**Background**

A lunar research institute needs a small four-wheeled, solar-powered rover to study soil, dust, heat and plasma for one lunar day. It rides down on a bought lander. Our own team builds it with a precision machine shop that works metal and sheet but can't lay up composites or cut magnesium. Two are built a year, one to fly and one to test, so dedicated tooling never pays. This is a premium product: mass and reliability come before cost.

**Goals**

- Drive at 10 cm/s and turn on the spot.
- Climb, descend and stop on 20° slopes.
- Climb a square 100 mm step.
- Keep all four wheels down with one on a 100 mm stone, and straddle 70 mm stones.
- Carry a colour camera at least 600 mm above ground that sees all round and 55° up and down.
- Carry a rear camera, a thermal camera, a soil microscope, four plasma probes at different heights, and a dust-adhesion sample on each wheel.
- Run four hours at 22 W from its own 14.4 V battery.

**Constraints**

- Mass 10 kg.
- Within 560 x 560 x 780 mm in use; at most 540 mm high when stowed.
- Lander: four 90° cones, 408 mm apart lengthwise and 270 mm across, each with an M5 release bolt; 24 V, 1 A until release.
- Vacuum, abrasive dust, and a sun up to 43° high. Battery and electronics stay below 40 °C while it stands and charges.
- Launch vibration, at levels that the lander's maker will supply.
- Ground tests under full Earth weight. A handler may push the camera's support sideways with 50 N at its top.

The designer's answer:

**What the ground asks**

My mass tally comes to about 10.8 kg, over the allowance, so I size with that: 106 N on Earth, 17.5 N on the Moon. Earth tests govern the drives and the structure.

A 20° slope pulls back with 106 x sin 20° = 36 N, or 4.1 Nm over four wheels of 112 mm radius. I estimate the centre of mass at 202 mm high and 8 mm ahead of the middle. Uphill, each rear wheel then carries 35% of the load and may have to give 1.4 Nm.

On a rigid frame, one wheel on a 100 mm stone would lift another off the ground. Six wheels on rockers and bogies climb better, but three 224 mm wheels in a row take 672 mm, and I have 560. So I use four wheels, two to a rocker, with a differential that holds the body at the mean of the two rocker angles. One wheel on a 100 mm stone tilts its rocker asin(100/320) = 18.2°. The body takes half, which leaves 9.1° at each pivot; the stops stand at 15°.

The step sets those 320 mm between the axles. Once the front wheels are up, its edge lies 111 mm ahead of the rear axle. With 248 mm the rover would stand at 23.8° and its centre of mass only 85 mm ahead, so it would tip backward before the rear wheels left the ground. With 320 mm it is 168 x cos 18.2° - 90 x sin 18.2° = 131 mm, and the rover is 544 mm long.

Steered wheels would add four motors and four sealed pivots. Skid steering adds none, and a 320 mm wheelbase on a 428 mm track allows it. With friction of 0.7, turning on the spot takes 0.7 x 26.5 N x 160/214 x 0.112 m = 1.6 Nm a wheel on Earth.

The differential is four stock mitre gears in a milled 7075 case on the floor. A titanium half-shaft joins each rocker to its side gear. If half the rover's weight hangs on one wheel, the stop sees 53 N x 0.160 m = 8.5 Nm; I take 13 Nm for shock. At 22 mm radius that is 591 N on a hardened 4 mm dowel, 47 MPa in shear.

**A wheel that hides its drive**

The 224 mm over the grousers puts the axle 12 mm above a 100 mm step. Each wheel is cut from 7075, with a 1.5 mm rim, five spokes and 14 grousers. At two rovers a year a solid blank is cheaper than a press tool. The grousers are milled half their length from each side, so the cutter stays short.

A 22 mm, 12 W brushless motor with a 500:1 gearhead sits inside a fixed spindle. It is rated 1.2 Nm, with 3 Nm peak. Two 6805 bearings, 41 mm apart at their centres, straddle the middle of the tread and carry the hub. A locknut clamps their inner rings through a spacer, so its force never passes the balls. A hardened dog takes torque from the gearhead's flatted shaft with 0.1 mm play, so the gearhead carries no wheel load. Felt behind a narrow labyrinth ring keeps dust out.

The 7075 rockers are milled from 10 mm plate. A channel in the inner face hides the wheel's lead, and a connector in each arm lets a drive come off from outside.

**A camera too tall for its stowage**

The camera must stand above 600 mm and stow below 540. A telescoping mast needs a drive and sliding fits in dust. A single hinge, worked once, needs neither. Two torsion springs raise the mast, a vane damper slows it, and a leaf latch catches it. By estimate the springs give 2.0 Nm folded, against 1.7 Nm that the mast asks on Earth and 0.3 on the Moon. That is ample in flight. On Earth, 30° up, it is 2.0 x 90/120 = 1.5 Nm against 1.7 x cos 30° = 1.5 Nm, so ground tests need stronger springs or a lifting line. A pin puller holds the folded mast, and the head's horn lies in the same fork, so the pan gears don't carry the head through launch.

The mast is slotted 6061 box, 45 x 30 x 2. A 50 N push at its top gives 9.6 Nm at the lowest slots and about 8 MPa there. Local bending of the strips adds at most 50 x 86/4/12 = 90 MPa, against a yield of 276. At the hinge it is 13 Nm, or some 225 N on each bush.

Pan uses a stepper inside the mast, a 24:40 spur pair and a hollow shaft, through which the head's cables drop. A fixed stop can't allow a full turn, so a loose ring between pins moves the stops out to 183° each way. In the head, camera, bearing post and tilt motor stand in one line. That makes the head 99 mm wide and sets it to one side, but brings the camera's cable out beside the pan shaft.

**Sun on the sides, heat out of the top**

The sun never passes 43°, so cells belong on steep sides. At 70° a panel facing the sun is 23° off square and gives about 16 of its nominal 21 W, as the charger holds it at 17 V. Parked nose to the sun, both together give only about 8 W, so the rover must park side-on. A 96 Wh battery carries it between stops.

The floor, deck and end walls are 6061 plate, pocketed to 1 mm skins between ribs, 2.5 mm round the ports; the sides are folded 1.5 mm 5052. Carbon would be lighter, but this shop can't make it. Pockets keep generous corner radii, and threads sit where the plate keeps its full thickness.

Equipment lies on a tray just above the floor, to keep the weight low, with battery, computer and radio at the rear against the mast. Phenolic posts and aluminised film part it from the hot shell. Two heat pipes rise to the deck, which is insulated too and carries mirror film. At 35 °C, 0.042 m² with emissivity 0.8 sheds 17 W and takes in about 4 W of sun: 13 W net. Computer, radio and probe unit draw 7.5 W. The mast camera warms only the head, but the other three could add 5 W, and charger and converter lose some 1.6 W, a tenth of the panel's 16. That makes 14.1 W, so while it charges those three must take turns.

Wheel leads enter through grommets near the pivots, where they flex least. The mast's four leads loop across the hinge axis, so they keep their length as it folds.

**Building it and getting back in**

Dowels in the floor line up the pivot blocks and the differential. The loaded tray follows, then end walls, sides, feet and rockers. Every socket on the tray looks up. Most are plugged before the deck closes, and the deck's own leads through the side openings. Mast, panels and wheels come last. For service the mast unplugs on the deck and comes off with its base, the deck lifts off, and the modules come out upward.

**Against the brief**

The changes called for below aren't in the model yet.

- Speed: met on firm ground, 55°/s at 105 mm mean radius is 10 cm/s, with nothing to spare. Slip in soil takes it below, so a faster gear ratio must be worked out.
- Turning on the spot: met on firm ground, at 0.26 Nm a wheel on the Moon; soft soil to be tested. On Earth the 1.6 Nm exceeds the rating, so turns there must be short.
- 20° slope: torque met on the Moon, at 0.24 Nm on a rear wheel; grip in loose soil to be tested. On Earth the rear wheels' 1.4 Nm exceeds the rating, so climbs there must be short.
- Stopping on the descent: it stays upright. Tipping over the front wheels must lift the mass 11.0 mm, which takes 17.8 mJ/kg on the Moon; the rover carries 5.0. With 248 mm between the axles it would take only 5.6. There are no brakes, and shorted windings only slow a creep, so holding still on gear drag is to be tested; if it fails, the motors need brakes.
- Square 100 mm step: missed under Earth weight, to be tested under lunar weight. With friction of 0.7 the front wheels climb it: the rear ones must push with 35% of the rover's weight, and can push with 0.7 x 69% = 48%. The rear wheels can't follow on friction alone. Their grousers must hook the edge and lift 90% of the weight, which takes 0.90 x 17.5 N x 0.111 m / 2 = 0.87 Nm a wheel on the Moon, but 5.3 Nm on Earth, past the motor's 3 Nm peak. Earth tests need stronger gearmotors, or the buyer's consent to offload the weight. Whether the grousers hold on the edge is to be tested.
- One wheel on a 100 mm stone: met, 9.1° of 15°.
- 70 mm stones: met. The rocker ends clear 88 mm, or 74 with the grousers buried.
- Camera: met, 665 mm high, ±183° pan. Tilted 25°, its 85° lens sees past 55° up or down; tilted past about 50°, the head's roof or sill covers the middle of the picture.
- Instruments: met but for the microscope, which sits 329/sin 32.5° = 612 mm from the soil: it needs a seat near the ground, or a lens proven at that distance. All have their places, and the four probes stand at 145, 208, 270 and about 400 mm. The rear one sits high on its wall, above both front ones.
- Four hours: missed as drawn. The charger stops at 16.4 V, 4.1 V a cell, which leaves about a tenth uncharged: 0.9 x 96/22 = 3.9 h. It needs a larger pack.
- One lunar day: wear to be tested. Parked side-on, 16 - 1.6 - 7.5 = 7 W recharge it, some 13 h for each four-hour drive.
- Size: met. Length is 544 mm, also with the head turned, width 508, height 700, and 720 while the mast rises. Stowed height is 484.
- Mass: missed by about 0.8 kg. At least that must come out of wheels, rockers and shell before release; how thin they can go has to be worked out. What comes off wheels and rockers raises the centre of mass, to about 210 mm if all of it comes off at axle height. The wheelbase allows for that: tipping on the descent then still takes 16 mJ/kg, and at the step the centre of mass still lies 129 mm ahead of the rear axle.
- Lander: seats met, the feet stand at 408 x 270 and pass an M5 bolt, and a socket in the rear wall takes its 24 V. The 1 A is missed: the charger can draw 16.4 x 1.6 = 26 W of the 24, so it needs an input limit.
- Vacuum and dust: to be tested. Bearings and gears run in a fluorinated grease for vacuum, but of the bearings only those of the wheels and rocker pivots have felt seals.
- Below 40 °C: to be tested. Long drives at 22 W may need cooling stops. The 13 W leave out heat that leaks in from the shell, which must be worked out first.
- 50 N push: missed when the rover stands free, since it tips at 106 x 254/626 = 43 N. So ground tests run with removable outriggers: a frame bolts up to the four feet, passes out between the wheels below the rockers, and ends in a skid 400 mm from the middle on each side. They hold 98 x 400/626 = 63 N even at 10 kg. With the body held, mast and hinge are lightly stressed; the deck's clinched nuts are to be tested.
- Launch vibration: to be tested. Rockers and wheels have no launch lock, which is the weak spot I'd watch first. They need one before release, unless a sum at the lander maker's levels clears them.

design.py (build123d, millimetres) builds the pieces and their assembly, and ends with product, the parts list, where each made piece names the folder of its shop programs. Its other words: bodies: what moves as one, the first standing still; joins: how the copies of a body hold; joints: a tree, each at 0 in the pose drawn; stops: copies that meet at the end of a range; couples: gears, screws, belts and cables; followers: pushed along until they touch; rolls: how it runs on the floor; springs: their two ends; cables: drawn only; order: each copy with the way it comes from, and how far; show: about six seconds of the product at work; along: threaded on before the wire is fixed; pushed: stays until it is moved on; bends: pressed aside as the other moves; yearly: how many are made in a year; spec: the ratings, loads, sizes and flows of such a product; drives: what moves each axis. Part 1 of 4:

FILE: design.py
"""Four-wheeled lunar micro rover: skid steering, two rockers on a differential, a folding mast with a pan and tilt camera.

X points forward, Y to the left, Z up. The left side is the right side turned half round.
"""
import math
from functools import cache

from build123d import *


# Screws and fits
PITCH = {2: 0.4, 2.5: 0.45, 3: 0.5, 4: 0.7}
CLEAR = {2: 2.4, 2.5: 2.9, 3: 3.4, 4: 4.5}
COUNTERBORE = {2: (4.2, 2.2), 2.5: (5, 2.7), 3: (6, 3.2)}
CLINCH_HOLE, SUNK_HEAD = 4.2, 6.8
LEAD = 0.3  # lead-in chamfer
FLANGE_T = 1  # of a flanged ball bearing
SLIP, RUN, PRESS, SEAT = 0.02, 0.05, 0.03, 0.01  # on the diameter; SEAT grips a bearing's ring
DOWEL_GRIP = 0.02  # a dowel's hole is reamed so much under
DOWEL, DOWEL_L = 2.5, 10  # the dowel that locates a housing or stops an axis
# Every thread, the wheel locknuts included, is set with a thread locker for vacuum.
# Bearings, gears, gearheads and bushes run in a fluorinated (PFPE) grease for vacuum.

# Stance
WHEELBASE, WIDTH, AXLE_Z = 320, 508, 112
PIVOT_Z, ROCK = 158, 15

# Wheel; z = 0 is its outer face, and the drive lies toward -z
RIM_D, RIM_T, WHEEL_W = 196, 1.5, 80
GROUSERS, GROUSER_H, GROUSER_T, GROUSER_PHASE = 14, 14, 1.5, 15
GROUSER_R = 4.2  # root radius
SPOKES, SPOKE_W, SPOKE_T, SPOKE_R = 5, 12, 4.5, 5.5
DISC_D, DISH_IN, DISH_OUT, DISH_R = 55, 5, 19, 84
WHEEL_SEAT, WEB_DEPTH, PILOT_DEPTH, WHEEL_TURN = 8, 25.5, 2, (-5, 1)
WHEEL_PCD, WHEEL_SCREW_PHASE, DOG_PCD = 43, 54, 17
SAMPLE_L, SAMPLE_ARC, SAMPLE_T, SAMPLE_GAP = 50, 15, 1, 8  # SAMPLE_GAP counts the gaps between the grousers
SAMPLE_ANGLE = GROUSER_PHASE + (SAMPLE_GAP + 0.5) * 360 / GROUSERS

# Hub drive, inside
HUB_D, HUB_FLANGE_D, HUB_FLANGE_END, HUB_END, HUB_BORE = 44, 50, 19, 77.5, 35
WHEEL_BEARING, BEARING_A, BEARING_B, WHEEL_SPACER_D = (25, 37, 7), 23, 64, 28
SEAL_D, SEAL_Z, SEAL_W, SEAL_SQUEEZE, LABYRINTH_W = 39, 72, 3, 1.2, 2.5  # SEAL_SQUEEZE is on the diameter
DOG_D, DOG_T, DOG_PILOT, PILOT_H, DOG_PLAY = 23, 8, 10, 1.5, 0.1
NOSE_Z, NOSE_BORE, NOSE_THREAD, NOSE_PITCH, NOSE_THREAD_L, RELIEF_D, RELIEF_W = 17, 8, 24, 1, 4.5, 22.6, 2
NUT_D, NUT_T, NUT_PIN = 32, 5, 1.8
SPINDLE_NECK, SPINDLE_FLANGE, SPINDLE_PILOT, SPINDLE_PCD = 28.5, 46, 26, 37
SPINDLE_SHOULDER = 27  # the abutment of a 6805; from it a chamfer leads the felt onto the neck
MOTOR_D, MOTOR_L, MOTOR_Z, MOTOR_PCD = 22, 69, 26, 17
MOTOR_SHAFT, MOTOR_FLAT, MOTOR_SHAFT_L = 6, 2.5, 17
CAP_T, CAP_H, CAP_RECESS = 2, 4.5, 3

# Rocker and pivot; z runs outward from the middle of the rover
ROCKER_IN, ROCKER_T, ARM_W, ROCKER_HUB_R, ROCKER_END_R = 161, 10, 26, 21, 24
CHANNEL_W, CHANNEL_DEPTH, LEAD_SLOT_W, LEAD_SLOT_DEPTH, LEAD_SLOT_THROUGH = 18, 8, 7, 6, 21.5
STOP_R, STOP_PIN, STOP_DEPTH = 22, 4, 6
PIVOT_BEARING, PIVOT_BEARING_Z = (15, 24, 5), 152
BLOCK_IN, BLOCK_OUT, BLOCK_R, BLOCK_FOOT_W, BLOCK_FOOT_T, BLOCK_SCREW_X, BLOCK_DOWEL_X = 127, 160, 16, 52, 13, 14, 21
SHAFT_FLANGE, SHAFT_FLANGE_T, SHAFT_PILOT, SHAFT_PCD, SHAFT_TIP = 38, 3, 23.5, 31, 13
SHAFT_BORE, SHAFT_BORE_L, SHAFT_FLOAT = 10, 75, 1
ROCKER_SEAT = WIDTH / 2 - ROCKER_IN - ROCKER_T

# Differential
MITRE_MODULE, MITRE_TEETH, MITRE_FACE, MITRE_BACK, MITRE_HUB, MITRE_PIN, MITRE_PIN_Z = 1.5, 24, 7, 29, 24, 3, 25
CASE_BEARING, CASE_IN, CASE_WALL, CASE_TOP, CASE_SCREW = (12, 21, 5), 30.5, 4, 22, 30.5
CROSS_D, CROSS_L, SHIM_T, LID_T = 8, 70, 0.5, 1
CASE_OUT, CASE_DOWELS, RETAINER_T, RETAINER_SCREWS = CASE_IN + CASE_WALL, [(32, -25), (-32, 25)], 1.5, [(-31, 0), (31, 0)]

# Body
BODY_L, SLOPE, SIDE_T, SIDE_TOP_Y = 390, 70, 1.5, 75
BELLY_Z, FLOOR_T, FLOOR_Y, DECK_Z, DECK_T, DECK_Y = 120, 5, 143, 330, 3, 72
WALL_X, WALL_T, WALL_RIM, SKIN, SEAM_Z, SEAM_W, SEAM_DEPTH = 153, 6, 11, 1, 221, 1, 0.4
RIB, WALL_BAYS, PORT_SKIN = 2, 3, 2.5  # ribs part a thin skin into narrow bays; round the ports it is thicker
WALL_MID, WALL_IN = WALL_X - WALL_T / 2, WALL_X - WALL_T
WASHER_D, WASHER_BORE, WASHER_T, FILM_T = 7, 3.2, 2, 0.3  # the insulating washers and the blankets
FLOOR_Z, FLOOR_TOP, DECK_UNDER, DECK_TOP = BELLY_Z + SIDE_T, BELLY_Z + SIDE_T + FLOOR_T, DECK_Z + WASHER_T, DECK_Z + WASHER_T + DECK_T
TOP_FLANGE_Y, TOP_SCREW_Y, TOP_SCREW_X = 57.5, 63.5, (-175, -60, 60, 175)
LOW_FLANGE_Y, LOW_SCREW_Y = 126, 135
FILM_SEAMS, FILM_SEAM_W = (-100, 22, 80), 1.5
WALL_SIDE_SCREWS, WALL_FLOOR_SCREWS, WALL_DECK_SCREWS = (30, 100, 170), (-108, -30, 30, 108), (-42, 42)
OPENING, OPENING_Y = (170, 92), -104
PIVOT_WINDOW, PIVOT_WINDOW_Y = (50, 40), -183
GROMMET_X, GROMMET_Y, GROMMET_HOLE, DECK_LEAD_D = 44, -181, 8, 6
FOOT_SEAT_X, FOOT_W, FOOT_T, FOOT_GRIP, FOOT_BOSS_H, FOOT_BOLT = 204, 16, 9, 5, 5, 5.5
FOOT_SCREW_X, FOOT_STEP_X = (80, 138), 115
PORT_Y, PORT_Z, PORT_THREAD, PORT_BEZEL = 32, 277, 20, 24
JAM_NUT_ACROSS, JAM_NUT_T = 24, 5
FRONT_PROBES, REAR_PROBE = ((-110, 208), (133, 145)), (-88, 270)  # each at a height of its own
PROBE_LEAD_HOLES = ((-24, 258), (-16, 258))

# Solar panel, in the plane of the side; y runs up the slope from the top edge of the side frame
PANEL_L, PANEL_TOP, PANEL_FOOT, PANEL_T = 384, 6, -163, 1.6
CELL_L, CELL_W, CELL_CROP, CELL_T = 79.5, 39.5, 11, 1.2
CELL_TAB, CELL_TAB_W, CELL_TAB_T = (34, 17.5), 1.6, 0.2  # where a tab ends, beside a cropped corner
CELL_X0, CELL_Y0, CELL_PITCH_X, CELL_PITCH_Y, CELL_COLUMNS, CELL_ROWS = -143, -2, 80.5, 40, 4, 4
PAD, PAD_T = 16, 3
PANEL_SCREWS = [(-187, -46), (-62.5, -46), (18, -46), (98.5, -46), (183, -46), (-187, -126), (98.5, -126), (183, -126)]
PANEL_PLUG, PANEL_SOCKET = (-62.5, -82), (8, 7, 8)

# Equipment. It lies on a tray just above the floor, its heavy half to the rear, against the weight of the mast.
TRAY_L, TRAY_W, TRAY_T, TRAY_POST_H, TRAY_POST_SPANS = 290, 262, 2, 4, ((278, 165), (61, 90))
TRAY_Z, TRAY_TOP = FLOOR_TOP + TRAY_POST_H, FLOOR_TOP + TRAY_POST_H + TRAY_T
BOARD_L, BOARD_W, BOARD_T, BOARD_HOLES, STANDOFF_H = 96, 90, 1.6, (86, 80), 8
POWER_L, POWER_W, POWER_HOLES, BOARD_X, DRIVE_BOARD_Y = 104, 76, (94, 66), 91, 85
MODULE_X, MODULE_Y, MODULE_GRIP, COMPUTER_H, RADIO_H = -86, 86, 5.5, 17, 16
BATTERY_X, BATTERY_L, BATTERY_W, BATTERY_H, BATTERY_HOLES, INSULATOR_T = -97, 91, 78, 40, (78, 64), 0.5
PIPE_D, PIPE_BEND, PIPE_X, PIPE_Y, PIPE_FOOT, PIPE_ARM = 6, 18, -25, 44, 80, 105
SADDLE_L, SADDLE_W, SADDLE_H, SADDLE_SCREWS = 60, 16, 10, [(-20, 7), (20, 7)]
PIPE_H = DECK_UNDER - TRAY_TOP - SADDLE_H
SHELF_TOP, SHELF_T, SHELF_L, SHELF_Y, SHELF_END_H, SHELF_SCREW_Y, SHELF_SCREW_Z = 238, 1.5, 16, 56.5, 18, (-51, -17, 17, 51), 227
PROBE_UNIT_AT, PROBE_UNIT_SIZE, PROBE_UNIT_HOLES = (6, -87), (44, 72, 16), (34, 62)
PLUG_H, CONNECTOR_W, CONNECTOR_L, CONNECTOR_AT = 12, 7, 20, 80
# ways, x, y and turn; plugs that have as many ways have the same pins
DRIVE_PLUGS = {"bus": (10, 18, 37, 0), "wheel a": (8, -18, 37, 0), "wheel b": (8, -18, -37, 180), "head": (12, 18, -37, 180)}
POWER_PLUGS = {"battery": (14, -46, 8, 90), "arming": (6, -46, -14, 90), "computer": (16, -26, 32, 0), "left drive": (10, 2, 32, 0), "right drive": (10, 2, -32, 0),
               "release": (3, -26, -33, 0), "umbilical": (7, 47, 0, 90), "left panel": (2, 34, 33, 0), "right panel": (2, 34, -33, 0)}
PATCH_X, PATCH, PATCH_SCREW_Y = -20, 50, 20
WHIP_X, WHIP_Y, WHIP_AXIS, WHIP_L, WHIP_D, WHIP_BASE, WHIP_SCREW_Y = -75, -52, 8, 185, 7.6, (14, 29, 3.5), 10.5
WHIP_REST_X, WHIP_REST_L, WHIP_REST_W = 5, 24, 12

# Mast hinge; x and z are measured from the hinge's axis
HINGE_X, HINGE_Z, HINGE_PIN, HINGE_FLAT, BUSH_D = 124, 365, 6, 2.5, 8
SPRING_WIRE, SPRING_D, SPRING_TURNS, SPRING_PITCH, SPRING_LEG, SPRING_PRELOAD = 2.2, 19, 7.25, 2.3, 18, 30
SPRING_SEAT = (SPRING_D + SPRING_WIRE) / 2
BASE_Y, BASE_REAR, BASE_STEP, BASE_FRONT, BASE_TOP, EAR_IN, EAR_R = 32, -20, 20, 79, -2, 26, 11
BASE_DECK_SCREWS, BASE_FRONT_SCREWS = [(-14, y) for y in (-11, 11)], [(44, y) for y in (-25.5, 25.5)]
SENSOR_AT, SENSOR_L, SENSOR_GAP, BASE_HOLLOW, BASE_WALL, BASE_GRIP = (65, -15), 22, 0.3, 15, 2, 5
BASE_SOLE = DECK_TOP + WASHER_T - HINGE_Z
DAMPER_D, DAMPER_SCREWS = 22, [(x, -9) for x in (-15, 15)]
DAMPER_L = 22  # the length of a vane damper that bears the springs
HINGE_PIN_END, CROSS_PIN, CROSS_PIN_L = BASE_Y + 12, 2, 18
CHEEK_LEAD, CHEEK_LEAD_D, MAST_PLUG_Y, MAST_PLUG, MAST_PLUG_FLANGE, MAST_PLUG_SCREW_X = (25, 25), 10, 46, (23, 7, 12), (34, 8, 2), 14.2
MAST_FOOT_Y, CHEEK_Y, KNUCKLE_R, CHEEK_TOP, MAST_FOOT_FRONT, COLLAR_TOP = 19, 25, 10, (-4, 49), 68, 65
CROSS_PIN_Y = (MAST_FOOT_Y + CHEEK_Y) / 2
TOE_W, TOE_SOLE, TOE_TOP, TOE_CATCH = 5, 7, 12, 1.2
LEAF_T, LEAF_W, LEAF_TOP, LEAF_SCREWS = 0.3, 16, 20, [(y, -14) for y in (-7, 7)]
BRACKET_T, BRACKET_W, BRACKET_TOP, BRACKET_FOOT, BRACKET_L, BRACKET_SCREWS = 1.5, 34, 40, 16, 34, [(y, 21) for y in (-11, 11)]
BRACKET_PROBE_X, BRACKET_LEAD_Z = 29, 31
SCOPE_Y, SCOPE_FOOT, SCOPE_TOP, SCOPE_CHIN, SCOPE_Z, SCOPE_D = 30, 302, 346, 22, 329, 14
SCOPE_SCREWS, SCOPE_LEAD_Z, SCOPE_LEAD_D = [(y, z) for y in (-25.5, 25.5) for z in (310, 324)], 311.5, 12
SCOPE_HOLLOW, SCOPE_POCKETS, SCOPE_WALL = 42, ((41, 11), (34, 22)), 2  # each pocket's end and depth
SCOPE_NOSE = HINGE_X + BASE_FRONT - WALL_X
SCOPE_DIP = math.degrees(math.atan2(SCOPE_NOSE - SCOPE_CHIN, SCOPE_TOP - SCOPE_FOOT))

# Mast
MAST_X, MAST_L, MAST_W, MAST_WALL, MAST_R, MAST_Z, MAST_TOP = 160, 45, 30, 2, 3, 409, 621
MAST_ROWS, MAST_SIDE_SLOT, MAST_END_SLOT = ((435, 521), (537, 616)), (13, 11), (7, 8)
MAST_BOLTS, MAST_CROSS_BOLT, MAST_CAP_SCREW = [(y, 422) for y in (-8, 8)], (162, 417), (164, 615)
SOCKET_FLOOR, MAST_FOOT_WALL, MAST_FOOT_HOLLOW_Y, MAST_LEAD_D = 3, 4.5, 17, 14
MAST_SKIM, MAST_BORE_L, MAST_LEAD = 0.4, 27, 0.5  # so much is milled off the tube where it fits
COLLAR_L = 2 * (MAST_X - HINGE_X - SPRING_SEAT)
TAIL_X, TAIL_TIP, TAIL_W, LOCK_PIN, LOCK_SLOT = 110, 104, 7.7, 4, 5.6

# Launch lock; it lies where the tail of the folded mast and the horn of its head come down
LOCK_X, LOCK_PIN_Z, LOCK_FLOOR = HINGE_X - (MAST_TOP - HINGE_Z), HINGE_Z - (HINGE_X - TAIL_X), HINGE_Z - (HINGE_X - TAIL_TIP)
LOCK_L, LOCK_Y, LOCK_T, LOCK_TOP, LOCK_EAR_X, LOCK_GAP, LOCK_FORK, LOCK_POST_Y, LOCK_MOUTH = 28, (-46, 24), 4, 361, (-14, 8), 4, 12, (-36, -29), 1
LOCK_SCREWS, LOCK_LEAD = [(-9.5, -20.5), (9.5, 18)], (-113, -50)

# Pan drive, inside; x is measured from the pan axis
PAN_X, MAST_CAP_T, PAN_SEAT_Z, SPIGOT_H, SKIRT_H, GEAR_ROOM_R, GEAR_ROOM_X = 151, 5, 1.5, 12, 13, 10.9, 23.2
PAN_BEARING, PAN_FLANGE, PAN_BORE, PAN_FLAT, PAN_NOTCH, PAN_SCREWS = (10, 19, 5), 23, 6.5, 4.5, 3.5, [(0, -8.5), (-8.5, 0), (8.5, 0)]
SPUR_MODULE, PAN_TEETH, PINION_TEETH, SPUR_FACE, SPUR_HUB, SPUR_BACKLASH = 0.5, 40, 24, 4, 5, 0.05
PAN_GEAR_HUB, PINION_HUB, PAN_SHOULDER = 17, 9, 12.8
PAN_CENTRES = SPUR_MODULE * (PAN_TEETH + PINION_TEETH) / 2
PLATE_T, PLATE_SCREWS, STEPPER_PCD = 1.5, [(26.7, y) for y in (-9, 9)], 12
STEPPER_SHAFT, STEPPER_FLAT, STEPPER_PILOT = 3, 1, 7
SPUR_Z = MAST_TOP - SPIGOT_H - 1.5 - SPUR_HUB - SPUR_FACE
PAN_MOTOR_Z, SET_SCREW_Z = MAST_TOP - SPIGOT_H - SKIRT_H - PLATE_T, SPUR_FACE + SPUR_HUB / 2
# A pin under the head meets the lug of a ring, which swings between two pins of the cap: so the stop lies beyond half a turn.
PAN, RING_D, RING_T, RING_LUG_W, RING_LUG_R, HEAD_PIN_R, CAP_PIN_R, PAN_PIN_L, PAN_PIN_OUT = 183, 28, 2.5, 4, 25, 16, 22, 6, 2.5
RING_SWING = PAN - 180 + math.degrees(math.asin((RING_LUG_W + DOWEL) / 2 / HEAD_PIN_R))
CAP_PIN_ANGLE = RING_SWING + math.degrees(math.asin((RING_LUG_W + DOWEL) / 2 / CAP_PIN_R))

# Head; measured from the pan axis at its underside
HEAD_Z, HEAD_X, HEAD_Y, HEAD_H, HEAD_WALL, HEAD_FLOOR, HEAD_SILL, HEAD_PILLAR, HEAD_R = 629, (-68, 18), (-90, 9), 65, 1.5, 3, 8, 6, 10
HEAD_SKIN, HEAD_BAYS, HEAD_PAD_X, HORN_TIP, HORN_LEAD = 1, 2, -20, 41, 1.5
ROOF_T, ROOF_HOLLOW, ROOF_LIP, ROOF_SCREW_INSET = 6, 5, 2, 2.8
ROOF_BAYS, ROOF_RIB_Z = 3, 2  # its ribs end so far above the rim, clear of the lens hood
TILT_X, TILT_Z, LENS_Y, TILT = -2, 36, -27, 62
TILT_BEARING, TILT_POST_Y, TILT_POST_T, TILT_POST_R, TILT_POST_WEB, TILT_POST_SCREW = (12, 21, 5), -50, 10, 14, 2.5, 8
CAMERA_W, CAMERA_SCREW, LENS_D, HOOD_D, LENS_FRONT = 30, 10.5, 38, 44, 20
CAMERA_FLANGE_D, CAMERA_FLANGE_T = 28, 4
TILT_PIN_R, TILT_PIN_ANGLE, TILT_PIN_IN, TILT_LUG_W, TILT_LUG_R = 16, 225, 3, 3, 17.5
TILT_LUG_ANGLE = TILT + math.degrees(math.asin((TILT_LUG_W + DOWEL) / 2 / TILT_PIN_R))

# Working planes
SIN, COS = math.sin(math.radians(SLOPE)), math.cos(math.radians(SLOPE))
SIDE_PLANE = Plane((0, -SIDE_TOP_Y, DECK_Z), (1, 0, 0), (0, -SIN, COS))
SIDES = [Rot(0, 0, 0), Rot(0, 0, 180)]  # right, left


# Sketches and features that many pieces share

def top(z):
    return Plane.XY.offset(z)


def under(z):
    """Looks down; its y is the piece's -y."""
    return Plane((0, 0, z), (1, 0, 0), (0, 0, -1))


def right(y):
    """Looks toward -y; its coordinates are x and z."""
    return Plane.XZ.offset(-y)


def front(x):
    """Looks toward +x; its coordinates are y and z."""
    return Plane.YZ.offset(x)


def back_of(plane, depth):
    """The far face of a wall of that depth, looking the other way; its x is mirrored."""
    return Plane(plane.origin - plane.z_dir * depth, -plane.x_dir, -plane.z_dir)


def polar(r, angle):
    return r * math.cos(math.radians(angle)), r * math.sin(math.radians(angle))


def ring(pcd, count, start=0):
    return [polar(pcd / 2, start + 360 * k / count) for k in range(count)]


def corners(size, x=0, y=0):
    return [(x + i * size[0] / 2, y + j * size[1] / 2) for i in (-1, 1) for j in (-1, 1)]


def between_ribs(start, end, count):
    """Both ends of each of so many like bays."""
    pitch = (end - start + RIB) / count
    return [(start + k * pitch, start + (k + 1) * pitch - RIB) for k in range(count)]


def side_y(z, inward=0):
    """Half the body's width at height z, so far inside the side frames' outer faces."""
    return SIDE_TOP_Y + (DECK_Z - z) * COS / SIN - inward / SIN


def outline(points, r=0, plane=Plane.XY):
    """A polygon with corners of radius r; a third number gives a corner its own radius."""
    with BuildSketch(plane) as sketch:
        Polygon(*[p[:2] for p in points], align=None)
        for p in points:
            if radius := p[2] if len(p) > 2 else r:
                fillet(sketch.vertices().sort_by_distance((*p[:2], 0))[0], radius)
    return sketch.sketch


def window(x0, x1, y0, y1, r=0, plane=Plane.XY):
    return outline([(x0, y0), (x1, y0), (x1, y1), (x0, y1)], r, plane)


def lobe(r, points, centre=(0, 0), plane=Plane.XY):
    """A round end of radius r, with tangents to the first and last of points, which run anticlockwise."""
    def touch(p, way):
        reach = Vector(*p[:2]) - Vector(*centre)
        return Vector(*centre) + (reach.normalized() * r).rotate(Axis.Z, way * math.degrees(math.acos(r / reach.length)))
    with BuildSketch(plane) as sketch:
        add(outline([centre, tuple(touch(points[0], -1))[:2], *points, tuple(touch(points[-1], 1))[:2]]))
        with Locations(centre):
            Circle(r)
    return sketch.sketch


def profile(*points):
    """Half the section of a round piece, from (diameter, z); a third number chamfers that corner."""
    with BuildSketch(Plane.XZ) as sketch:
        Polygon(*[(p[0] / 2, p[1]) for p in points], align=None)
        for d, z, size in [p for p in points if len(p) > 2]:
            chamfer(sketch.vertices().sort_by_distance((d / 2, z, 0))[0], size)
    return sketch.sketch


def flatted(d, flat):
    """A shaft's section with one flat, toward +x."""
    with BuildSketch() as sketch:
        Circle(d / 2)
        with Locations((flat + d / 2, 0)):
            Rectangle(d, d, mode=Mode.SUBTRACT)
    return sketch.sketch


def drill(plane, points, d, depth, lead=0):
    """Holes from a face inward, with a lead-in chamfer if asked."""
    with Locations(*[plane.location * Pos(*p) for p in points]):
        Cylinder(d / 2, depth, align=(Align.CENTER, Align.CENTER, Align.MAX), mode=Mode.SUBTRACT)
        if lead:
            Cone(d / 2, d / 2 + lead, lead, align=(Align.CENTER, Align.CENTER, Align.MAX), mode=Mode.SUBTRACT)


def tap(plane, points, size, depth):
    """Blind threads, over a tapping hole that runs three pitches further."""
    drill(plane, points, size, depth)
    drill(plane, points, size - PITCH[size], depth + 3 * PITCH[size])


def counterbore(plane, points, size, depth, sink=None):
    drill(plane, points, CLEAR[size], depth)
    drill(plane, points, COUNTERBORE[size][0], sink or COUNTERBORE[size][1])


def pocket(sketches, depth):
    for sketch in sketches:
        extrude(sketch, -depth, mode=Mode.SUBTRACT)


def mortise(plane, x, size, r, depth, lead):
    """A pocket for a rectangular tube or spigot, with a lead-in chamfer."""
    grown = lambda by: window(x - size[0] / 2 - by, x + size[0] / 2 + by, -size[1] / 2 - by, size[1] / 2 + by, r + by, plane)
    pocket([grown(0)], depth)
    extrude(grown(lead), -lead, taper=45, mode=Mode.SUBTRACT)


def clear_of(size, x=0, y=0, plane=Plane.XY):
    """A window that leaves half a millimetre round a piece of that size."""
    return window(x - size[0] / 2 - 0.5, x + size[0] / 2 + 0.5, y - size[1] / 2 - 0.5, y + size[1] / 2 + 0.5, 1, plane)


def flank(module, teeth, backlash, steps=5):
    """One involute flank from root to tip, as (radius, half angle of the tooth); 20 degree pressure angle."""
    pitch = module * teeth / 2
    base, root, tip = pitch * math.cos(math.radians(20)), pitch - 1.25 * module, pitch + module
    unwound = lambda r: math.tan(a := math.acos(min(base / r, 1))) - a
    half = (math.pi * module / 2 - backlash) / (2 * pitch) + unwound(pitch)
    start = max(base, root)
    return [(r, half - unwound(r)) for r in [root] * (base > root) + [start + (tip - start) * k / (steps - 1) for k in range(steps)]]


def spur(teeth):
    side = flank(SPUR_MODULE, teeth, SPUR_BACKLASH, 4)
    tooth = [(r, -a) for r, a in side] + side[::-1]
    return outline([(r * math.cos(a + math.tau * k / teeth), r * math.sin(a + math.tau * k / teeth)) for k in range(teeth) for r, a in tooth])


def folded(points, thickness, radius, plane):
    """The section of a bent sheet from its outer corners, which run anticlockwise; the metal lies to their left."""
    ways = [(Vector(*b) - Vector(*a)).normalized() for a, b in zip(points, points[1:])]
    lefts = [Vector(-w.Y, w.X) for w in ways]
    shifts = [lefts[0], *[(a + b) / (1 + a.dot(b)) for a, b in zip(lefts, lefts[1:])], lefts[-1]]
    inner = [tuple(Vector(*p) + s * thickness)[:2] for p, s in zip(points, shifts)]
    bent = lambda run, r: [run[0], *[(*p, r) for p in run[1:-1]], run[-1]]
    return outline(bent(points, radius + thickness) + bent(inner[::-1], radius), plane=plane)


# Wheel and hub drive

def make_wheel():
    rim_r, inner_d = RIM_D / 2, RIM_D - 2 * RIM_T
    with BuildPart() as wheel:
        with BuildSketch() as tread:
            Circle(rim_r)
            with PolarLocations(rim_r + GROUSER_H / 2 - 0.5, GROUSERS, GROUSER_PHASE):
                Rectangle(GROUSER_H + 1, GROUSER_T)
            fillet([v for v in tread.vertices() if abs(Vector(v).length - rim_r) < 0.01 and v.Y], GROUSER_R)
            Circle(inner_d / 2, mode=Mode.SUBTRACT)
        extrude(amount=-WHEEL_W)
        revolve(profile((0, 0), (DISC_D, 0), (DISC_D, -DISH_IN), (2 * DISH_R, -DISH_OUT), (RIM_D - RIM_T, -DISH_OUT),
                        (RIM_D - RIM_T, -WEB_DEPTH), (inner_d, -WEB_DEPTH), (DISC_D, -DISH_IN - SPOKE_T),
                        (HUB_FLANGE_D, -DISH_IN - SPOKE_T, LEAD), (HUB_FLANGE_D, -WHEEL_SEAT), (DOG_PILOT, -WHEEL_SEAT),
                        (DOG_PILOT, PILOT_DEPTH - WHEEL_SEAT), (0, PILOT_DEPTH - WHEEL_SEAT)), Axis.Z)
        with BuildSketch() as gaps:
            Circle(inner_d / 2)
            Circle(DISC_D / 2, mode=Mode.SUBTRACT)
            with PolarLocations(rim_r / 2, SPOKES):
                Rectangle(rim_r, SPOKE_W, mode=Mode.SUBTRACT)
            fillet(gaps.vertices(), SPOKE_R)
        extrude(amount=-WHEEL_W, mode=Mode.SUBTRACT)
        counterbore(top(0), ring(WHEEL_PCD, SPOKES, WHEEL_SCREW_PHASE), 3, WHEEL_SEAT)
        counterbore(top(0), ring(DOG_PCD, 4, 45), 2.5, WHEEL_SEAT)
    return wheel.part


def make_sample_patch():
    """Lies on the rim between two grousers."""
    with BuildPart() as patch:
        revolve(window(RIM_D / 2, RIM_D / 2 + SAMPLE_T, -(WHEEL_W + SAMPLE_L) / 2, -(WHEEL_W - SAMPLE_L) / 2, plane=Plane.XZ), Axis.Z, SAMPLE_ARC)
    return patch.part


def make_hub():
    seat, width = WHEEL_BEARING[1] - SEAT, WHEEL_BEARING[2]
    with BuildPart() as hub:
        revolve(profile((seat + 0.6, -WHEEL_SEAT, LEAD), (HUB_FLANGE_D - SLIP, -WHEEL_SEAT, LEAD), (HUB_FLANGE_D - SLIP, -HUB_FLANGE_END, LEAD),
                        (HUB_D, -HUB_FLANGE_END), (HUB_D, -HUB_END, LEAD), (SEAL_D, -HUB_END, LEAD), (SEAL_D, -SEAL_Z),
                        (seat, -SEAL_Z, LEAD), (seat, -BEARING_B), (HUB_BORE, -BEARING_B), (HUB_BORE, -BEARING_A - width),
                        (seat, -BEARING_A - width), (seat, 1 - BEARING_A), (seat + 0.6, 2 - BEARING_A)), Axis.Z)
        tap(top(-WHEEL_SEAT), ring(WHEEL_PCD, SPOKES, WHEEL_SCREW_PHASE), 3, 7)
    return hub.part


def make_hub_seal():
    """A felt ring that wipes the spindle's neck."""
    with BuildPart() as seal:
        with BuildSketch():
            Circle(SEAL_D / 2)
            Circle((SPINDLE_NECK - SEAL_SQUEEZE) / 2, mode=Mode.SUBTRACT)
        extrude(amount=-SEAL_W)
    return seal.part


def make_labyrinth_ring():
    """Holds the felt in, and leaves a narrow gap round the neck."""
    bore, outside = SPINDLE_NECK + 0.4, SEAL_D + 0.08
    with BuildPart() as labyrinth:
        revolve(profile((bore, 0, LEAD), (outside, 0, LEAD), (outside, -LABYRINTH_W), (bore, -LABYRINTH_W)), Axis.Z)
    return labyrinth.part


def make_spindle():
    relief, journal, shoulder, flange = NOSE_Z + NOSE_THREAD_L, WHEEL_BEARING[0] - SLIP / 2, BEARING_B + WHEEL_BEARING[2], HUB_END + 0.5
    with BuildPart() as spindle:
        revolve(profile((NOSE_BORE, -NOSE_Z), (NOSE_THREAD, -NOSE_Z, 0.7), (NOSE_THREAD, -relief), (RELIEF_D, -relief),
                        (RELIEF_D, -relief - RELIEF_W), (journal, -relief - RELIEF_W, 0.5), (journal, -shoulder),
                        (SPINDLE_NECK, -shoulder, (SPINDLE_NECK - SPINDLE_SHOULDER) / 2),
                        (SPINDLE_NECK, -flange), (SPINDLE_FLANGE, -flange, LEAD), (SPINDLE_FLANGE, -ROCKER_SEAT), (SPINDLE_PILOT - SLIP, -ROCKER_SEAT),
                        (SPINDLE_PILOT - SLIP, -ROCKER_SEAT - 3, LEAD), (MOTOR_D + 0.1, -ROCKER_SEAT - 3, LEAD), (MOTOR_D + 0.1, -MOTOR_Z), (NOSE_BORE, -MOTOR_Z)), Axis.Z)
        counterbore(top(-NOSE_Z), ring(MOTOR_PCD, 3, 90), 2, MOTOR_Z - NOSE_Z)
        drill(top(-flange), ring(SPINDLE_PCD, 4, 45), 3, ROCKER_SEAT - flange)
    return spindle.part


def make_wheel_spacer():
    """Takes the locknut's force from one inner ring to the other; its collar centres it in the hub until the spindle comes."""
    length, bore, collar = BEARING_B - BEARING_A - WHEEL_BEARING[2], WHEEL_BEARING[0] + 0.1, HUB_BORE - 1
    with BuildPart() as spacer:
        revolve(profile((bore, 0, LEAD), (WHEEL_SPACER_D, 0), (WHEEL_SPACER_D, length / 2 - 1), (collar, length / 2 - 1), (collar, length / 2 + 1),
                        (WHEEL_SPACER_D, length / 2 + 1), (WHEEL_SPACER_D, length), (bore, length, LEAD)), Axis.Z)
    return spacer.part


def make_locknut():
    with BuildPart() as nut:
        revolve(profile((NOSE_THREAD, 0), (SPINDLE_NECK, 0), (SPINDLE_NECK, 0.5), (NUT_D, 0.5), (NUT_D, NUT_T, LEAD), (NOSE_THREAD, NUT_T)), Axis.Z)
        drill(top(NUT_T), ring((NUT_D + NOSE_THREAD) / 2, 2, 90), NUT_PIN, NUT_T / 2)  # for a pin spanner
    return nut.part


def make_drive_dog():
    """Floats on the gearhead's flatted shaft, which so carries torque only."""
    with BuildPart() as dog:
        revolve(profile((0, PILOT_H), (DOG_PILOT - 0.1, PILOT_H, 0.5), (DOG_PILOT - 0.1, 0), (DOG_D, 0, LEAD), (DOG_D, -DOG_T, LEAD), (0, -DOG_T)), Axis.Z)
        extrude(top(PILOT_H) * flatted(MOTOR_SHAFT + DOG_PLAY, MOTOR_FLAT + DOG_PLAY / 2), -DOG_T - PILOT_H, mode=Mode.SUBTRACT)
        with Locations(under(-DOG_T)):
            Cone(MOTOR_FLAT, MOTOR_FLAT + 1, 1, align=(Align.CENTER, Align.CENTER, Align.MAX), mode=Mode.SUBTRACT)
        drill(top(0), ring(DOG_PCD, 4, 45), 2.5, DOG_T)
    return dog.part


def make_motor_cap():
    with BuildPart() as cap:
        revolve(profile((SPINDLE_PILOT, 0, LEAD), (SPINDLE_FLANGE, 0), (SPINDLE_FLANGE, CAP_T, LEAD), (SPINDLE_PILOT + 3, CAP_T),
                        (SPINDLE_PILOT + 3, CAP_H, 0.5), (0, CAP_H), (0, CAP_RECESS), (SPINDLE_PILOT, CAP_RECESS)), Axis.Z)
        drill(top(CAP_T), ring(SPINDLE_PCD, 4, 45), CLEAR[3], CAP_T)
    return cap.part


# Rockers and differential

AXLES = [(x * WHEELBASE / 2, AXLE_Z - PIVOT_Z) for x in (1, -1)]
ARM_L, ARM_DROP = math.hypot(*AXLES[0]), math.degrees(math.atan2(PIVOT_Z - AXLE_Z, WHEELBASE / 2))
ARMS = [Rot(0, 0, -ARM_DROP), Rot(0, 0, 180 + ARM_DROP)]


def make_rocker():
    """z = 0 is its inner face."""
    with BuildPart() as rocker:
        with BuildSketch() as arms:
            for arm in ARMS:
                with Locations(arm * Pos(ARM_L / 2, 0)):
                    Rectangle(ARM_L, ARM_W)
            Circle(ROCKER_HUB_R)
            with Locations(*AXLES):
                Circle(ROCKER_END_R)
            fillet([v for v in arms.vertices() if round(v.Y, 3) not in (0, AXLES[0][1])], 8)
        extrude(amount=ROCKER_T)
        for arm in ARMS:  # the wheel's leads lie in a channel of each arm
            extrude(arm * window(30, ARM_L - 28, -CHANNEL_W / 2, CHANNEL_W / 2, 4), CHANNEL_DEPTH, mode=Mode.SUBTRACT)
            extrude(arm * window(ARM_L - 34, ARM_L, -LEAD_SLOT_W / 2, LEAD_SLOT_W / 2), LEAD_SLOT_DEPTH, mode=Mode.SUBTRACT)
            # beside the bore the slot runs through, so that the motor's lead passes as the drive goes in
            extrude(arm * window(ARM_L - LEAD_SLOT_THROUGH, ARM_L, -LEAD_SLOT_W / 2, LEAD_SLOT_W / 2, 3.2), ROCKER_T, mode=Mode.SUBTRACT)
        face = top(ROCKER_T)
        drill(face, [(0, 0)], SHAFT_PILOT, ROCKER_T, LEAD)
        drill(face, ring(SHAFT_PCD, 4, 45), 3, ROCKER_T)
        drill(face, [(STOP_R, 0)], STOP_PIN - DOWEL_GRIP, ROCKER_T, LEAD)
        drill(face, AXLES, SPINDLE_PILOT, ROCKER_T, LEAD)
        drill(face, [(x + u, y + v) for x, y in AXLES for u, v in ring(SPINDLE_PCD, 4, 45)], CLEAR[3], ROCKER_T)
    return rocker.part


def make_half_shaft():
    """The case's bearing locates it, between its step and the gear; it floats in the pivot's bearing."""
    collar, face, end = PIVOT_BEARING_Z + PIVOT_BEARING[2] + SHAFT_FLOAT, ROCKER_IN + ROCKER_T, ROCKER_IN + ROCKER_T + SHAFT_FLANGE_T
    inner, outer, step = CASE_BEARING[0] - SLIP / 2, PIVOT_BEARING[0] - SLIP / 2, CASE_OUT + 0.1
    with BuildPart() as shaft:
        revolve(profile((0, SHAFT_TIP), (inner, SHAFT_TIP, 1), (inner, step), (14, step, LEAD), (14, PIVOT_BEARING_Z - 4), (outer, PIVOT_BEARING_Z - 2),
                        (outer, collar), (SHAFT_PILOT - SLIP, collar, 0.5), (SHAFT_PILOT - SLIP, face),
                        (SHAFT_FLANGE, face), (SHAFT_FLANGE, end, LEAD), (SHAFT_BORE, end, LEAD), (SHAFT_BORE, end - SHAFT_BORE_L), (0, end - SHAFT_BORE_L)), Axis.Z)
        drill(top(end), ring(SHAFT_PCD, 4, 45), CLEAR[3], SHAFT_FLANGE_T)
        drill(right(-inner), [(0, MITRE_PIN_Z)], MITRE_PIN, 2 * inner)
    return shaft.part


def make_pivot_block():
    drop, face = PIVOT_Z - FLOOR_TOP, top(BLOCK_OUT)
    with BuildPart() as block:
        extrude(lobe(BLOCK_R, [(STOP_R + 4.5, -11, 3), (STOP_R + 4.5, 11, 3)], plane=top(BLOCK_IN)), BLOCK_OUT - BLOCK_IN)
        extrude(lobe(BLOCK_R, [(-BLOCK_FOOT_W / 2, -drop), (BLOCK_FOOT_W / 2, -drop), (STOP_R + 4.5, -11, 3), (STOP_R + 4.5, 11, 3)], plane=top(BLOCK_IN)), BLOCK_FOOT_T)
        drill(face, [(0, 0)], PIVOT_BEARING[1] - SEAT, BLOCK_OUT - PIVOT_BEARING_Z, LEAD)
        drill(face, [(0, 0)], PIVOT_BEARING[1] - 2, BLOCK_OUT - BLOCK_IN)
        with BuildSketch(face):  # the rocker's stop pin runs in this slot
            SlotArc(CenterArc((0, 0), STOP_R, -ROCK, 2 * ROCK, mode=Mode.PRIVATE), STOP_PIN + 0.2)
        extrude(amount=-STOP_DEPTH, mode=Mode.SUBTRACT)
        tap(right(-drop), [(x * BLOCK_SCREW_X, LOW_SCREW_Y) for x in (-1, 1)], 3, 7)
        drill(right(-drop), [(x * BLOCK_DOWEL_X, LOW_SCREW_Y) for x in (-1, 1)], DOWEL + SLIP, DOWEL_L - FLOOR_T + 1, LEAD)
    return block.part


def make_pivot_seal():
    """A felt ring between block and rocker, which wipes the half-shaft's collar."""
    with BuildPart() as seal:
        with BuildSketch():
            Circle(BLOCK_R)
            Circle((SHAFT_PILOT - SEAL_SQUEEZE) / 2, mode=Mode.SUBTRACT)
        extrude(amount=ROCKER_IN - BLOCK_OUT)
    return seal.part


def make_differential_case():
    out, drop = CASE_OUT, PIVOT_Z - FLOOR_TOP
    with BuildPart() as case:
        extrude(window(-out, out, -out, out, 3, top(-drop)), drop + CASE_TOP)
        pocket([window(-CASE_IN, CASE_IN, -CASE_IN, CASE_IN, 10, top(CASE_TOP))], drop + CASE_TOP)
        for face in (top(CASE_TOP), under(-drop)):
            tap(face, corners((2 * CASE_SCREW,) * 2), 3, 7)
        drill(under(-drop), [(x, -y) for x, y in CASE_DOWELS], DOWEL + SLIP, DOWEL_L - FLOOR_T + 1, LEAD)
        for side in (right(-out), back_of(right(0), out)):
            drill(side, [(0, 0)], CASE_BEARING[1] + 2.5, FLANGE_T)
            drill(side.offset(-FLANGE_T), [(0, 0)], CASE_BEARING[1] - SEAT, CASE_WALL, LEAD)
            tap(side, RETAINER_SCREWS, 3, 5.5)
        drill(front(out), [(0, 0)], CROSS_D - DOWEL_GRIP, 2 * out, LEAD)
    return case.part


def make_bearing_retainer():
    """Holds the flange of a case bearing in its seat."""
    with BuildPart() as plate:
        extrude(window(-CASE_OUT - 1, CASE_OUT + 1, -14, 14, 4), RETAINER_T)
        drill(top(RETAINER_T), [(0, 0)], CASE_BEARING[1] - 2, RETAINER_T)
        drill(top(RETAINER_T), RETAINER_SCREWS, CLEAR[3], RETAINER_T)
    return plate.part


def make_differential_lid():
    out = CASE_OUT + 1
    with BuildPart() as lid:
        extrude(window(-out, out, -out, out, 4), LID_T)
        drill(top(LID_T), corners((2 * CASE_SCREW,) * 2), CLEAR[3], LID_T)
    return lid.part


def bush(bore, outside, length, flange, flange_t):
    """A flanged plain bearing; z = 0 is under its flange."""
    with BuildPart() as part:
        revolve(profile((bore, flange_t, LEAD / 2), (flange, flange_t), (flange, 0), (outside, 0), (outside, -length, LEAD), (bore, -length, LEAD / 2)), Axis.Z)
    return part.part


def make_pinion_bush():
    return bush(CROSS_D + RUN, CASE_BEARING[0] - PRESS, 12, 18, CASE_IN - MITRE_BACK - 0.1)


# Body; it is not sealed, so that its air leaves on the way up

WALL_FLOOR_HOLES = [(x * WALL_MID, y) for x in (-1, 1) for y in WALL_FLOOR_SCREWS]
WALL_DECK_HOLES = [(x * WALL_MID, y) for x in (-1, 1) for y in WALL_DECK_SCREWS]
TOP_SCREW_HOLES = [(x, y * TOP_SCREW_Y) for y in (-1, 1) for x in TOP_SCREW_X]
DECK_SCREWS = TOP_SCREW_HOLES + WALL_DECK_HOLES
FLOOR_DOWELS = corners((2 * BLOCK_DOWEL_X, 2 * LOW_SCREW_Y)) + CASE_DOWELS
TRAY_POSTS = [post for span in TRAY_POST_SPANS for post in corners(span)]
WHIP_HOLES = [(WHIP_X, WHIP_Y + y * WHIP_SCREW_Y) for y in (-1, 1)]
PATCH_HOLES = [(PATCH_X, y * PATCH_SCREW_Y) for y in (-1, 1)]
LOCK_HOLES = [(LOCK_X + x, y) for x, y in LOCK_SCREWS]
BASE_HOLES = [(HINGE_X + x, y) for x, y in BASE_DECK_SCREWS]
PORT_HOLES = [(x * PORT_Y, PORT_Z) for x in (-1, 1)]
DECK_NUTS = PATCH_HOLES + WHIP_HOLES + LOCK_HOLES + BASE_HOLES
MAST_PLUG_HOLES = [(HINGE_X + x * MAST_PLUG_SCREW_X, MAST_PLUG_Y) for x in (-1, 1)]
PIPES = [Pos(PIPE_X, 0, TRAY_TOP + SADDLE_H / 2) * side * Pos(0, -PIPE_Y) for side in SIDES]
LOW_SADDLES = [pipe * Pos(0, SADDLE_L / 2 - PIPE_FOOT) * Rot(0, 0, 90) for pipe in PIPES]
TOP_SADDLES = [pipe * Pos(PIPE_ARM - SADDLE_L / 2, 0, PIPE_H) * Rot(0, 0, 180) for pipe in PIPES]
LOW_SADDLE_HOLES, TOP_SADDLE_HOLES = [[tuple((at * Pos(*p)).position)[:2] for at in saddles for p in SADDLE_SCREWS] for saddles in (LOW_SADDLES, TOP_SADDLES)]


def make_floor():
    columns, rows = [(-143, -90), (-87, -34), (-27, 27), (34, 87), (90, 143)], [(-130, -86), (-79, -34), (-27, 27), (34, 79), (86, 130)]
    face = top(FLOOR_T)
    with BuildPart() as floor:
        Box(2 * WALL_X, 2 * FLOOR_Y, FLOOR_T, align=(Align.CENTER, Align.CENTER, Align.MIN))
        pocket([window(x0, x1, *((max(y0, -124), min(y1, 124)) if x0 < 0 < x1 else (y0, y1)), 6, face) for x0, x1 in columns for y0, y1 in rows], FLOOR_T - SKIN)
        drill(face, WALL_FLOOR_HOLES + TRAY_POSTS + corners((2 * CASE_SCREW,) * 2) + [p for x in (BLOCK_SCREW_X, WALL_MID) for p in corners((2 * x, 2 * LOW_SCREW_Y))], CLEAR[3], FLOOR_T)
        drill(face, [p for x in FOOT_SCREW_X for p in corners((2 * x, 2 * LOW_SCREW_Y))], 3, FLOOR_T)
        drill(face, FLOOR_DOWELS, DOWEL - DOWEL_GRIP, FLOOR_T, LEAD)
    return floor.part


def deck_plan(end, y, notch_x, notch_y, r):
    """A rectangle with a notch in front for the mast."""
    return outline([(-end, -y), (end, -y), (end, -notch_y), (notch_x, -notch_y, r), (notch_x, notch_y, r), (end, notch_y), (end, y), (-end, y)], 1)


def make_deck():
    """The radiator; it stands on insulating washers."""
    face, (plug_x, plug_y, _) = top(DECK_T), MAST_PLUG
    bays = [(-191, -159, -56, 56), (-112, -69, -35, 35), (-66, -26, -56, 56), (-14, 16, -56, 56), (19, 102, -35, -1.5), (19, 102, 1.5, 56),
            (105, 144, -56, -18), (159, 191, 35, 56), (159, 191, -56, -35)]
    with BuildPart() as deck:
        extrude(deck_plan(BODY_L / 2, DECK_Y, WALL_MID, SCOPE_Y + 0.5, 2.9), DECK_T)
        pocket([window(x0, x1, -y1, -y0, 6, under(0)) for x0, x1, y0, y1 in bays], DECK_T - SKIN)
        pocket([window(HINGE_X - plug_x / 2 - 0.2, HINGE_X + plug_x / 2 + 0.2, MAST_PLUG_Y - plug_y / 2 - 0.2, MAST_PLUG_Y + plug_y / 2 + 0.2, 2.7, face)], DECK_T)
        drill(face, DECK_SCREWS + TOP_SADDLE_HOLES, CLEAR[3], DECK_T)
        drill(face, DECK_NUTS, CLINCH_HOLE, DECK_T)
        drill(face, MAST_PLUG_HOLES, 2, DECK_T)
        drill(face, [(PATCH_X, 0), (WHIP_X, WHIP_Y), LOCK_LEAD], DECK_LEAD_D, DECK_T)
    return deck.part


def make_radiator_film():
    face, y = top(FILM_T), DECK_Y - 4
    seats = [((LOCK_L, LOCK_Y[1] - LOCK_Y[0]), LOCK_X, sum(LOCK_Y) / 2), ((PATCH, PATCH), PATCH_X, 0), (WHIP_BASE, WHIP_X, WHIP_Y),
             ((WHIP_REST_L, WHIP_REST_W), WHIP_REST_X, WHIP_Y), (MAST_PLUG_FLANGE, HINGE_X, MAST_PLUG_Y)]
    with BuildPart() as film:
        extrude(deck_plan(BODY_L / 2 - 1, DECK_Y - 1, HINGE_X + BASE_REAR - 1, BASE_Y + 1, 1), FILM_T)
        pocket([clear_of(*seat, face) for seat in seats] + [window(x - FILM_SEAM_W / 2, x + FILM_SEAM_W / 2, -y, y, plane=face) for x in FILM_SEAMS], FILM_T)
        drill(face, DECK_SCREWS + TOP_SADDLE_HOLES, WASHER_D + 1, FILM_T)
        drill(face, [LOCK_LEAD], DECK_LEAD_D + 5, FILM_T)
    return film.part


def make_deck_gasket():
    """Felt fills the gap under the deck: air passes it, dust and heat hardly."""
    face = top(WASHER_T)
    with BuildPart() as gasket:
        extrude(deck_plan(WALL_X + 4, DECK_Y - 1, WALL_X - 0.5, SCOPE_Y + 1, 1), WASHER_T)
        pocket([window(-WALL_IN, WALL_IN, -TOP_FLANGE_Y, TOP_FLANGE_Y, 1, face)], WASHER_T)
        drill(face, [(x, y) for x, y in DECK_SCREWS if abs(x) < WALL_X] + WHIP_HOLES[:1], WASHER_D + 0.4, WASHER_T)
    return gasket.part


def standing_washer(length):
    with BuildPart() as washer:
        revolve(profile((WASHER_BORE, 0), (WASHER_D, 0), (WASHER_D, length), (WASHER_BORE, length)), Axis.Z)
    return washer.part


def make_thermal_washer():
    return standing_washer(WASHER_T)


def make_tray_post():
    return standing_washer(TRAY_POST_H)

def end_wall(probes, more_holes=()):
    """x runs across the body and y is the height above the ground; z = 0 is the outer face."""
    notch, band = DECK_Z - 4, (SEAM_Z - 3, SHELF_SCREW_Z + 6)
    half = [(side_y(FLOOR_TOP, SIDE_T), FLOOR_TOP, 2), (side_y(notch, SIDE_T), notch, 2), (TOP_FLANGE_Y - 3, notch, 5.5), (TOP_FLANGE_Y - 7, DECK_Z, 2)]
    edge = lambda z, way: (way * side_y(z, SIDE_T + WALL_RIM), z)
    low, high, inside = FLOOR_TOP + WALL_RIM, DECK_Z - WALL_RIM, under(-WALL_T)
    port_bay = [edge(band[1], -1), edge(band[1], 1), edge(high, 1), edge(high, -1)]
    low_bays = [[(2 * way, z0), edge(z0, way), edge(z1, way), (2 * way, z1)] for way in (-1, 1) for z0, z1 in between_ribs(low, band[0], WALL_BAYS)]
    with BuildPart() as wall:
        extrude(outline(half + [(-x, y, r) for x, y, r in half[::-1]]), -WALL_T)
        for bays, skin in (([port_bay], PORT_SKIN), (low_bays, SKIN)):
            pocket([outline([(x, -y) for x, y in bay], 6, inside) for bay in bays], WALL_T - skin)
        pocket([window(-FLOOR_Y, FLOOR_Y, SEAM_Z - SEAM_W / 2, SEAM_Z + SEAM_W / 2)], SEAM_DEPTH)
        drill(top(0), PORT_HOLES, PORT_THREAD + 0.2, WALL_T)
        drill(top(0), probes, 4, WALL_T)
        for points, d in more_holes:
            drill(top(0), points, d, WALL_T)
        tap(right(FLOOR_TOP), [(x, -WALL_T / 2) for x in WALL_FLOOR_SCREWS], 3, 7)
        tap(right(FLOOR_TOP), [(x * LOW_SCREW_Y, -WALL_T / 2) for x in (-1, 1)], 3, 10)  # for the hold-down feet
        tap(back_of(right(0), DECK_Z), [(x, -WALL_T / 2) for x in WALL_DECK_SCREWS], 3, 7)
        for way in (-1, 1):
            slant = Plane((way * (SIDE_TOP_Y - SIDE_T * SIN), DECK_Z - SIDE_T * COS, -WALL_T / 2), (way * COS, -SIN, 0), (way * SIN, COS, 0))
            tap(slant, [(s, 0) for s in WALL_SIDE_SCREWS], 3, 8)
    return wall.part


SHELF_SCREWS = [(y, SHELF_SCREW_Z) for y in SHELF_SCREW_Y]


def make_front_wall():
    return end_wall(FRONT_PROBES, [(SCOPE_SCREWS + SHELF_SCREWS + list(PROBE_LEAD_HOLES), CLEAR[3]), ([(0, SCOPE_LEAD_Z)], SCOPE_LEAD_D)])


def make_rear_wall():
    return end_wall([REAR_PROBE])


SIDE_SECTION = [(-TOP_FLANGE_Y, DECK_Z), (-SIDE_TOP_Y, DECK_Z), (-side_y(BELLY_Z), BELLY_Z), (-LOW_FLANGE_Y, BELLY_Z)]
SIDE_WALL_HOLES = [(x * WALL_MID, -s) for x in (-1, 1) for s in WALL_SIDE_SCREWS]
GROMMETS = [(x * GROMMET_X, GROMMET_Y) for x in (1, -1)]


def make_side_frame():
    belly = top(FLOOR_Z)
    with BuildPart() as frame:
        extrude(folded(SIDE_SECTION, SIDE_T, SIDE_T, Plane.YZ), BODY_L / 2, both=True)
        with BuildSketch(SIDE_PLANE):
            with Locations((0, OPENING_Y)):
                RectangleRounded(*OPENING, 6)
            with Locations((0, PIVOT_WINDOW_Y)):
                RectangleRounded(PIVOT_WINDOW[0] + 8, PIVOT_WINDOW[1], 4)
        extrude(amount=-SIDE_T, mode=Mode.SUBTRACT)
        drill(SIDE_PLANE, SIDE_WALL_HOLES, CLEAR[3], SIDE_T)
        drill(SIDE_PLANE, PANEL_SCREWS, CLINCH_HOLE, SIDE_T)
        drill(SIDE_PLANE, GROMMETS, GROMMET_HOLE, SIDE_T)
        drill(top(DECK_Z), [(x, -TOP_SCREW_Y) for x in TOP_SCREW_X], CLINCH_HOLE, SIDE_T)
        drill(belly, [(way * x, -LOW_SCREW_Y) for way in (-1, 1) for x in (BLOCK_SCREW_X, *FOOT_SCREW_X, WALL_MID)], CLEAR[3], SIDE_T)
    return frame.part


def make_hold_down_foot():
    """Seats on a 90 degree cone of the lander, whose release bolt passes through it; z = 0 lies on the belly.

    A beam: its front screw runs through the floor into the end wall, and its heel lies under the floor's rim.
    """
    screws = [(x - FOOT_SEAT_X, 0) for x in (*FOOT_SCREW_X, WALL_MID)]
    with BuildPart() as foot:
        with BuildSketch():
            SlotCenterPoint((screws[0][0] / 2, 0), (0, 0), FOOT_W)
        extrude(amount=FOOT_T)
        pocket([window(-FOOT_SEAT_X, FOOT_STEP_X - FOOT_SEAT_X, -FOOT_W, FOOT_W, plane=top(FOOT_T))], FOOT_T - FOOT_GRIP)
        Cylinder(FOOT_W / 2, FOOT_T + FOOT_BOSS_H, align=(Align.CENTER, Align.CENTER, Align.MIN))
        drill(top(FOOT_T + FOOT_BOSS_H), [(0, 0)], FOOT_BOLT, FOOT_T + FOOT_BOSS_H, 3)
        counterbore(top(FOOT_T), screws, 3, FOOT_T, FOOT_T - FOOT_GRIP)
    return foot.part



def make_floor_blanket():
    face = top(FILM_T)
    with BuildPart() as blanket:
        extrude(window(1 - WALL_IN, WALL_IN - 1, -FLOOR_Y + 2, FLOOR_Y - 2, 2), FILM_T)
        pocket([clear_of((2 * CASE_OUT,) * 2, plane=face)], FILM_T)
        pocket([clear_of((BLOCK_FOOT_W, 2 * (FLOOR_Y - BLOCK_IN)), 0, y * FLOOR_Y, face) for y in (-1, 1)], FILM_T)
        drill(face, TRAY_POSTS + [p for x in FOOT_SCREW_X for p in corners((2 * x, 2 * LOW_SCREW_Y))], WASHER_D + 1, FILM_T)
    return blanket.part


def make_side_blanket():
    """Lies inside the side frame, and closes its window round the pivot block."""
    inside = SIDE_PLANE.offset(-SIDE_T)
    slope_y = lambda z: (z - DECK_Z + SIDE_T * COS) / SIN
    pivot, ear, low = slope_y(PIVOT_Z), STOP_R + 5, -(BLOCK_R + 1) / SIN
    with BuildPart() as blanket:
        extrude(window(0.5 - WALL_IN, WALL_IN - 0.5, slope_y(FLOOR_TOP + 1), -5, 2, inside), -FILM_T)
        pocket([clear_of(OPENING, 0, OPENING_Y, inside)], FILM_T)
        pocket([lobe((BLOCK_R + 0.5) / SIN, [(-22.5, pivot + low), (ear, pivot + low), (ear, pivot + 12.5)], (0, pivot), inside)], FILM_T)
        drill(inside, [(x, y) for x, y in PANEL_SCREWS if abs(x) < WALL_IN], 7, FILM_T)
        drill(inside, GROMMETS, GROMMET_HOLE + 3.4, FILM_T)
    return blanket.part


def make_hatch_blanket():
    """Taped over the side opening, behind the panel."""
    with BuildPart() as blanket:
        extrude(window(-OPENING[0] / 2 - 4, OPENING[0] / 2 + 4, OPENING_Y - OPENING[1] / 2 - 3, OPENING_Y + OPENING[1] / 2 + 3, 2), FILM_T)
        pocket([clear_of(PANEL_SOCKET, *PANEL_PLUG, top(FILM_T))], FILM_T)
    return blanket.part


def end_blanket(holes, windows=()):
    """In the end wall's coordinates; z = 0 lies on its ribs."""
    half = [(side_y(z, SIDE_T + 1), z) for z in (FLOOR_TOP + 1, DECK_Z - WALL_RIM + 1.5)]
    with BuildPart() as blanket:
        extrude(outline(half + [(-x, y) for x, y in half[::-1]], 2), -FILM_T)
        drill(top(0), PORT_HOLES, JAM_NUT_ACROSS / math.cos(math.pi / 6) + 0.6, FILM_T)
        for points, d in holes:
            drill(top(0), points, d, FILM_T)
        pocket(windows, FILM_T)
    return blanket.part


def make_front_blanket():
    return end_blanket([(PROBE_LEAD_HOLES, CLEAR[3]), ([(0, SCOPE_LEAD_Z)], SCOPE_LEAD_D - 2)], [clear_of((2 * SHELF_Y, SHELF_END_H), 0, SHELF_TOP - SHELF_END_H / 2)])


def make_rear_blanket():
    return end_blanket([([REAR_PROBE], CLEAR[3])])


# Panels and equipment

def make_solar_panel():
    with BuildPart() as panel:
        extrude(window(-PANEL_L / 2, PANEL_L / 2, PANEL_FOOT, PANEL_TOP), PANEL_T)
        drill(top(PANEL_T), PANEL_SCREWS, 3.2, PANEL_T)
    return panel.part


def make_isolator():
    with BuildPart() as pad:
        extrude(window(-PAD / 2, PAD / 2, -PAD / 2, PAD / 2, 1), PAD_T)
        drill(top(PAD_T), [(0, 0)], 3.6, PAD_T)
    return pad.part


TRAY_STANDOFFS = [p for y in (-1, 1) for p in corners(BOARD_HOLES, BOARD_X, y * DRIVE_BOARD_Y)] + corners(POWER_HOLES, BOARD_X)
MODULE_NUTS = corners(BATTERY_HOLES, BATTERY_X) + corners(PROBE_UNIT_HOLES, *PROBE_UNIT_AT) + [p for y in (-1, 1) for p in corners(BOARD_HOLES, MODULE_X, y * MODULE_Y)]
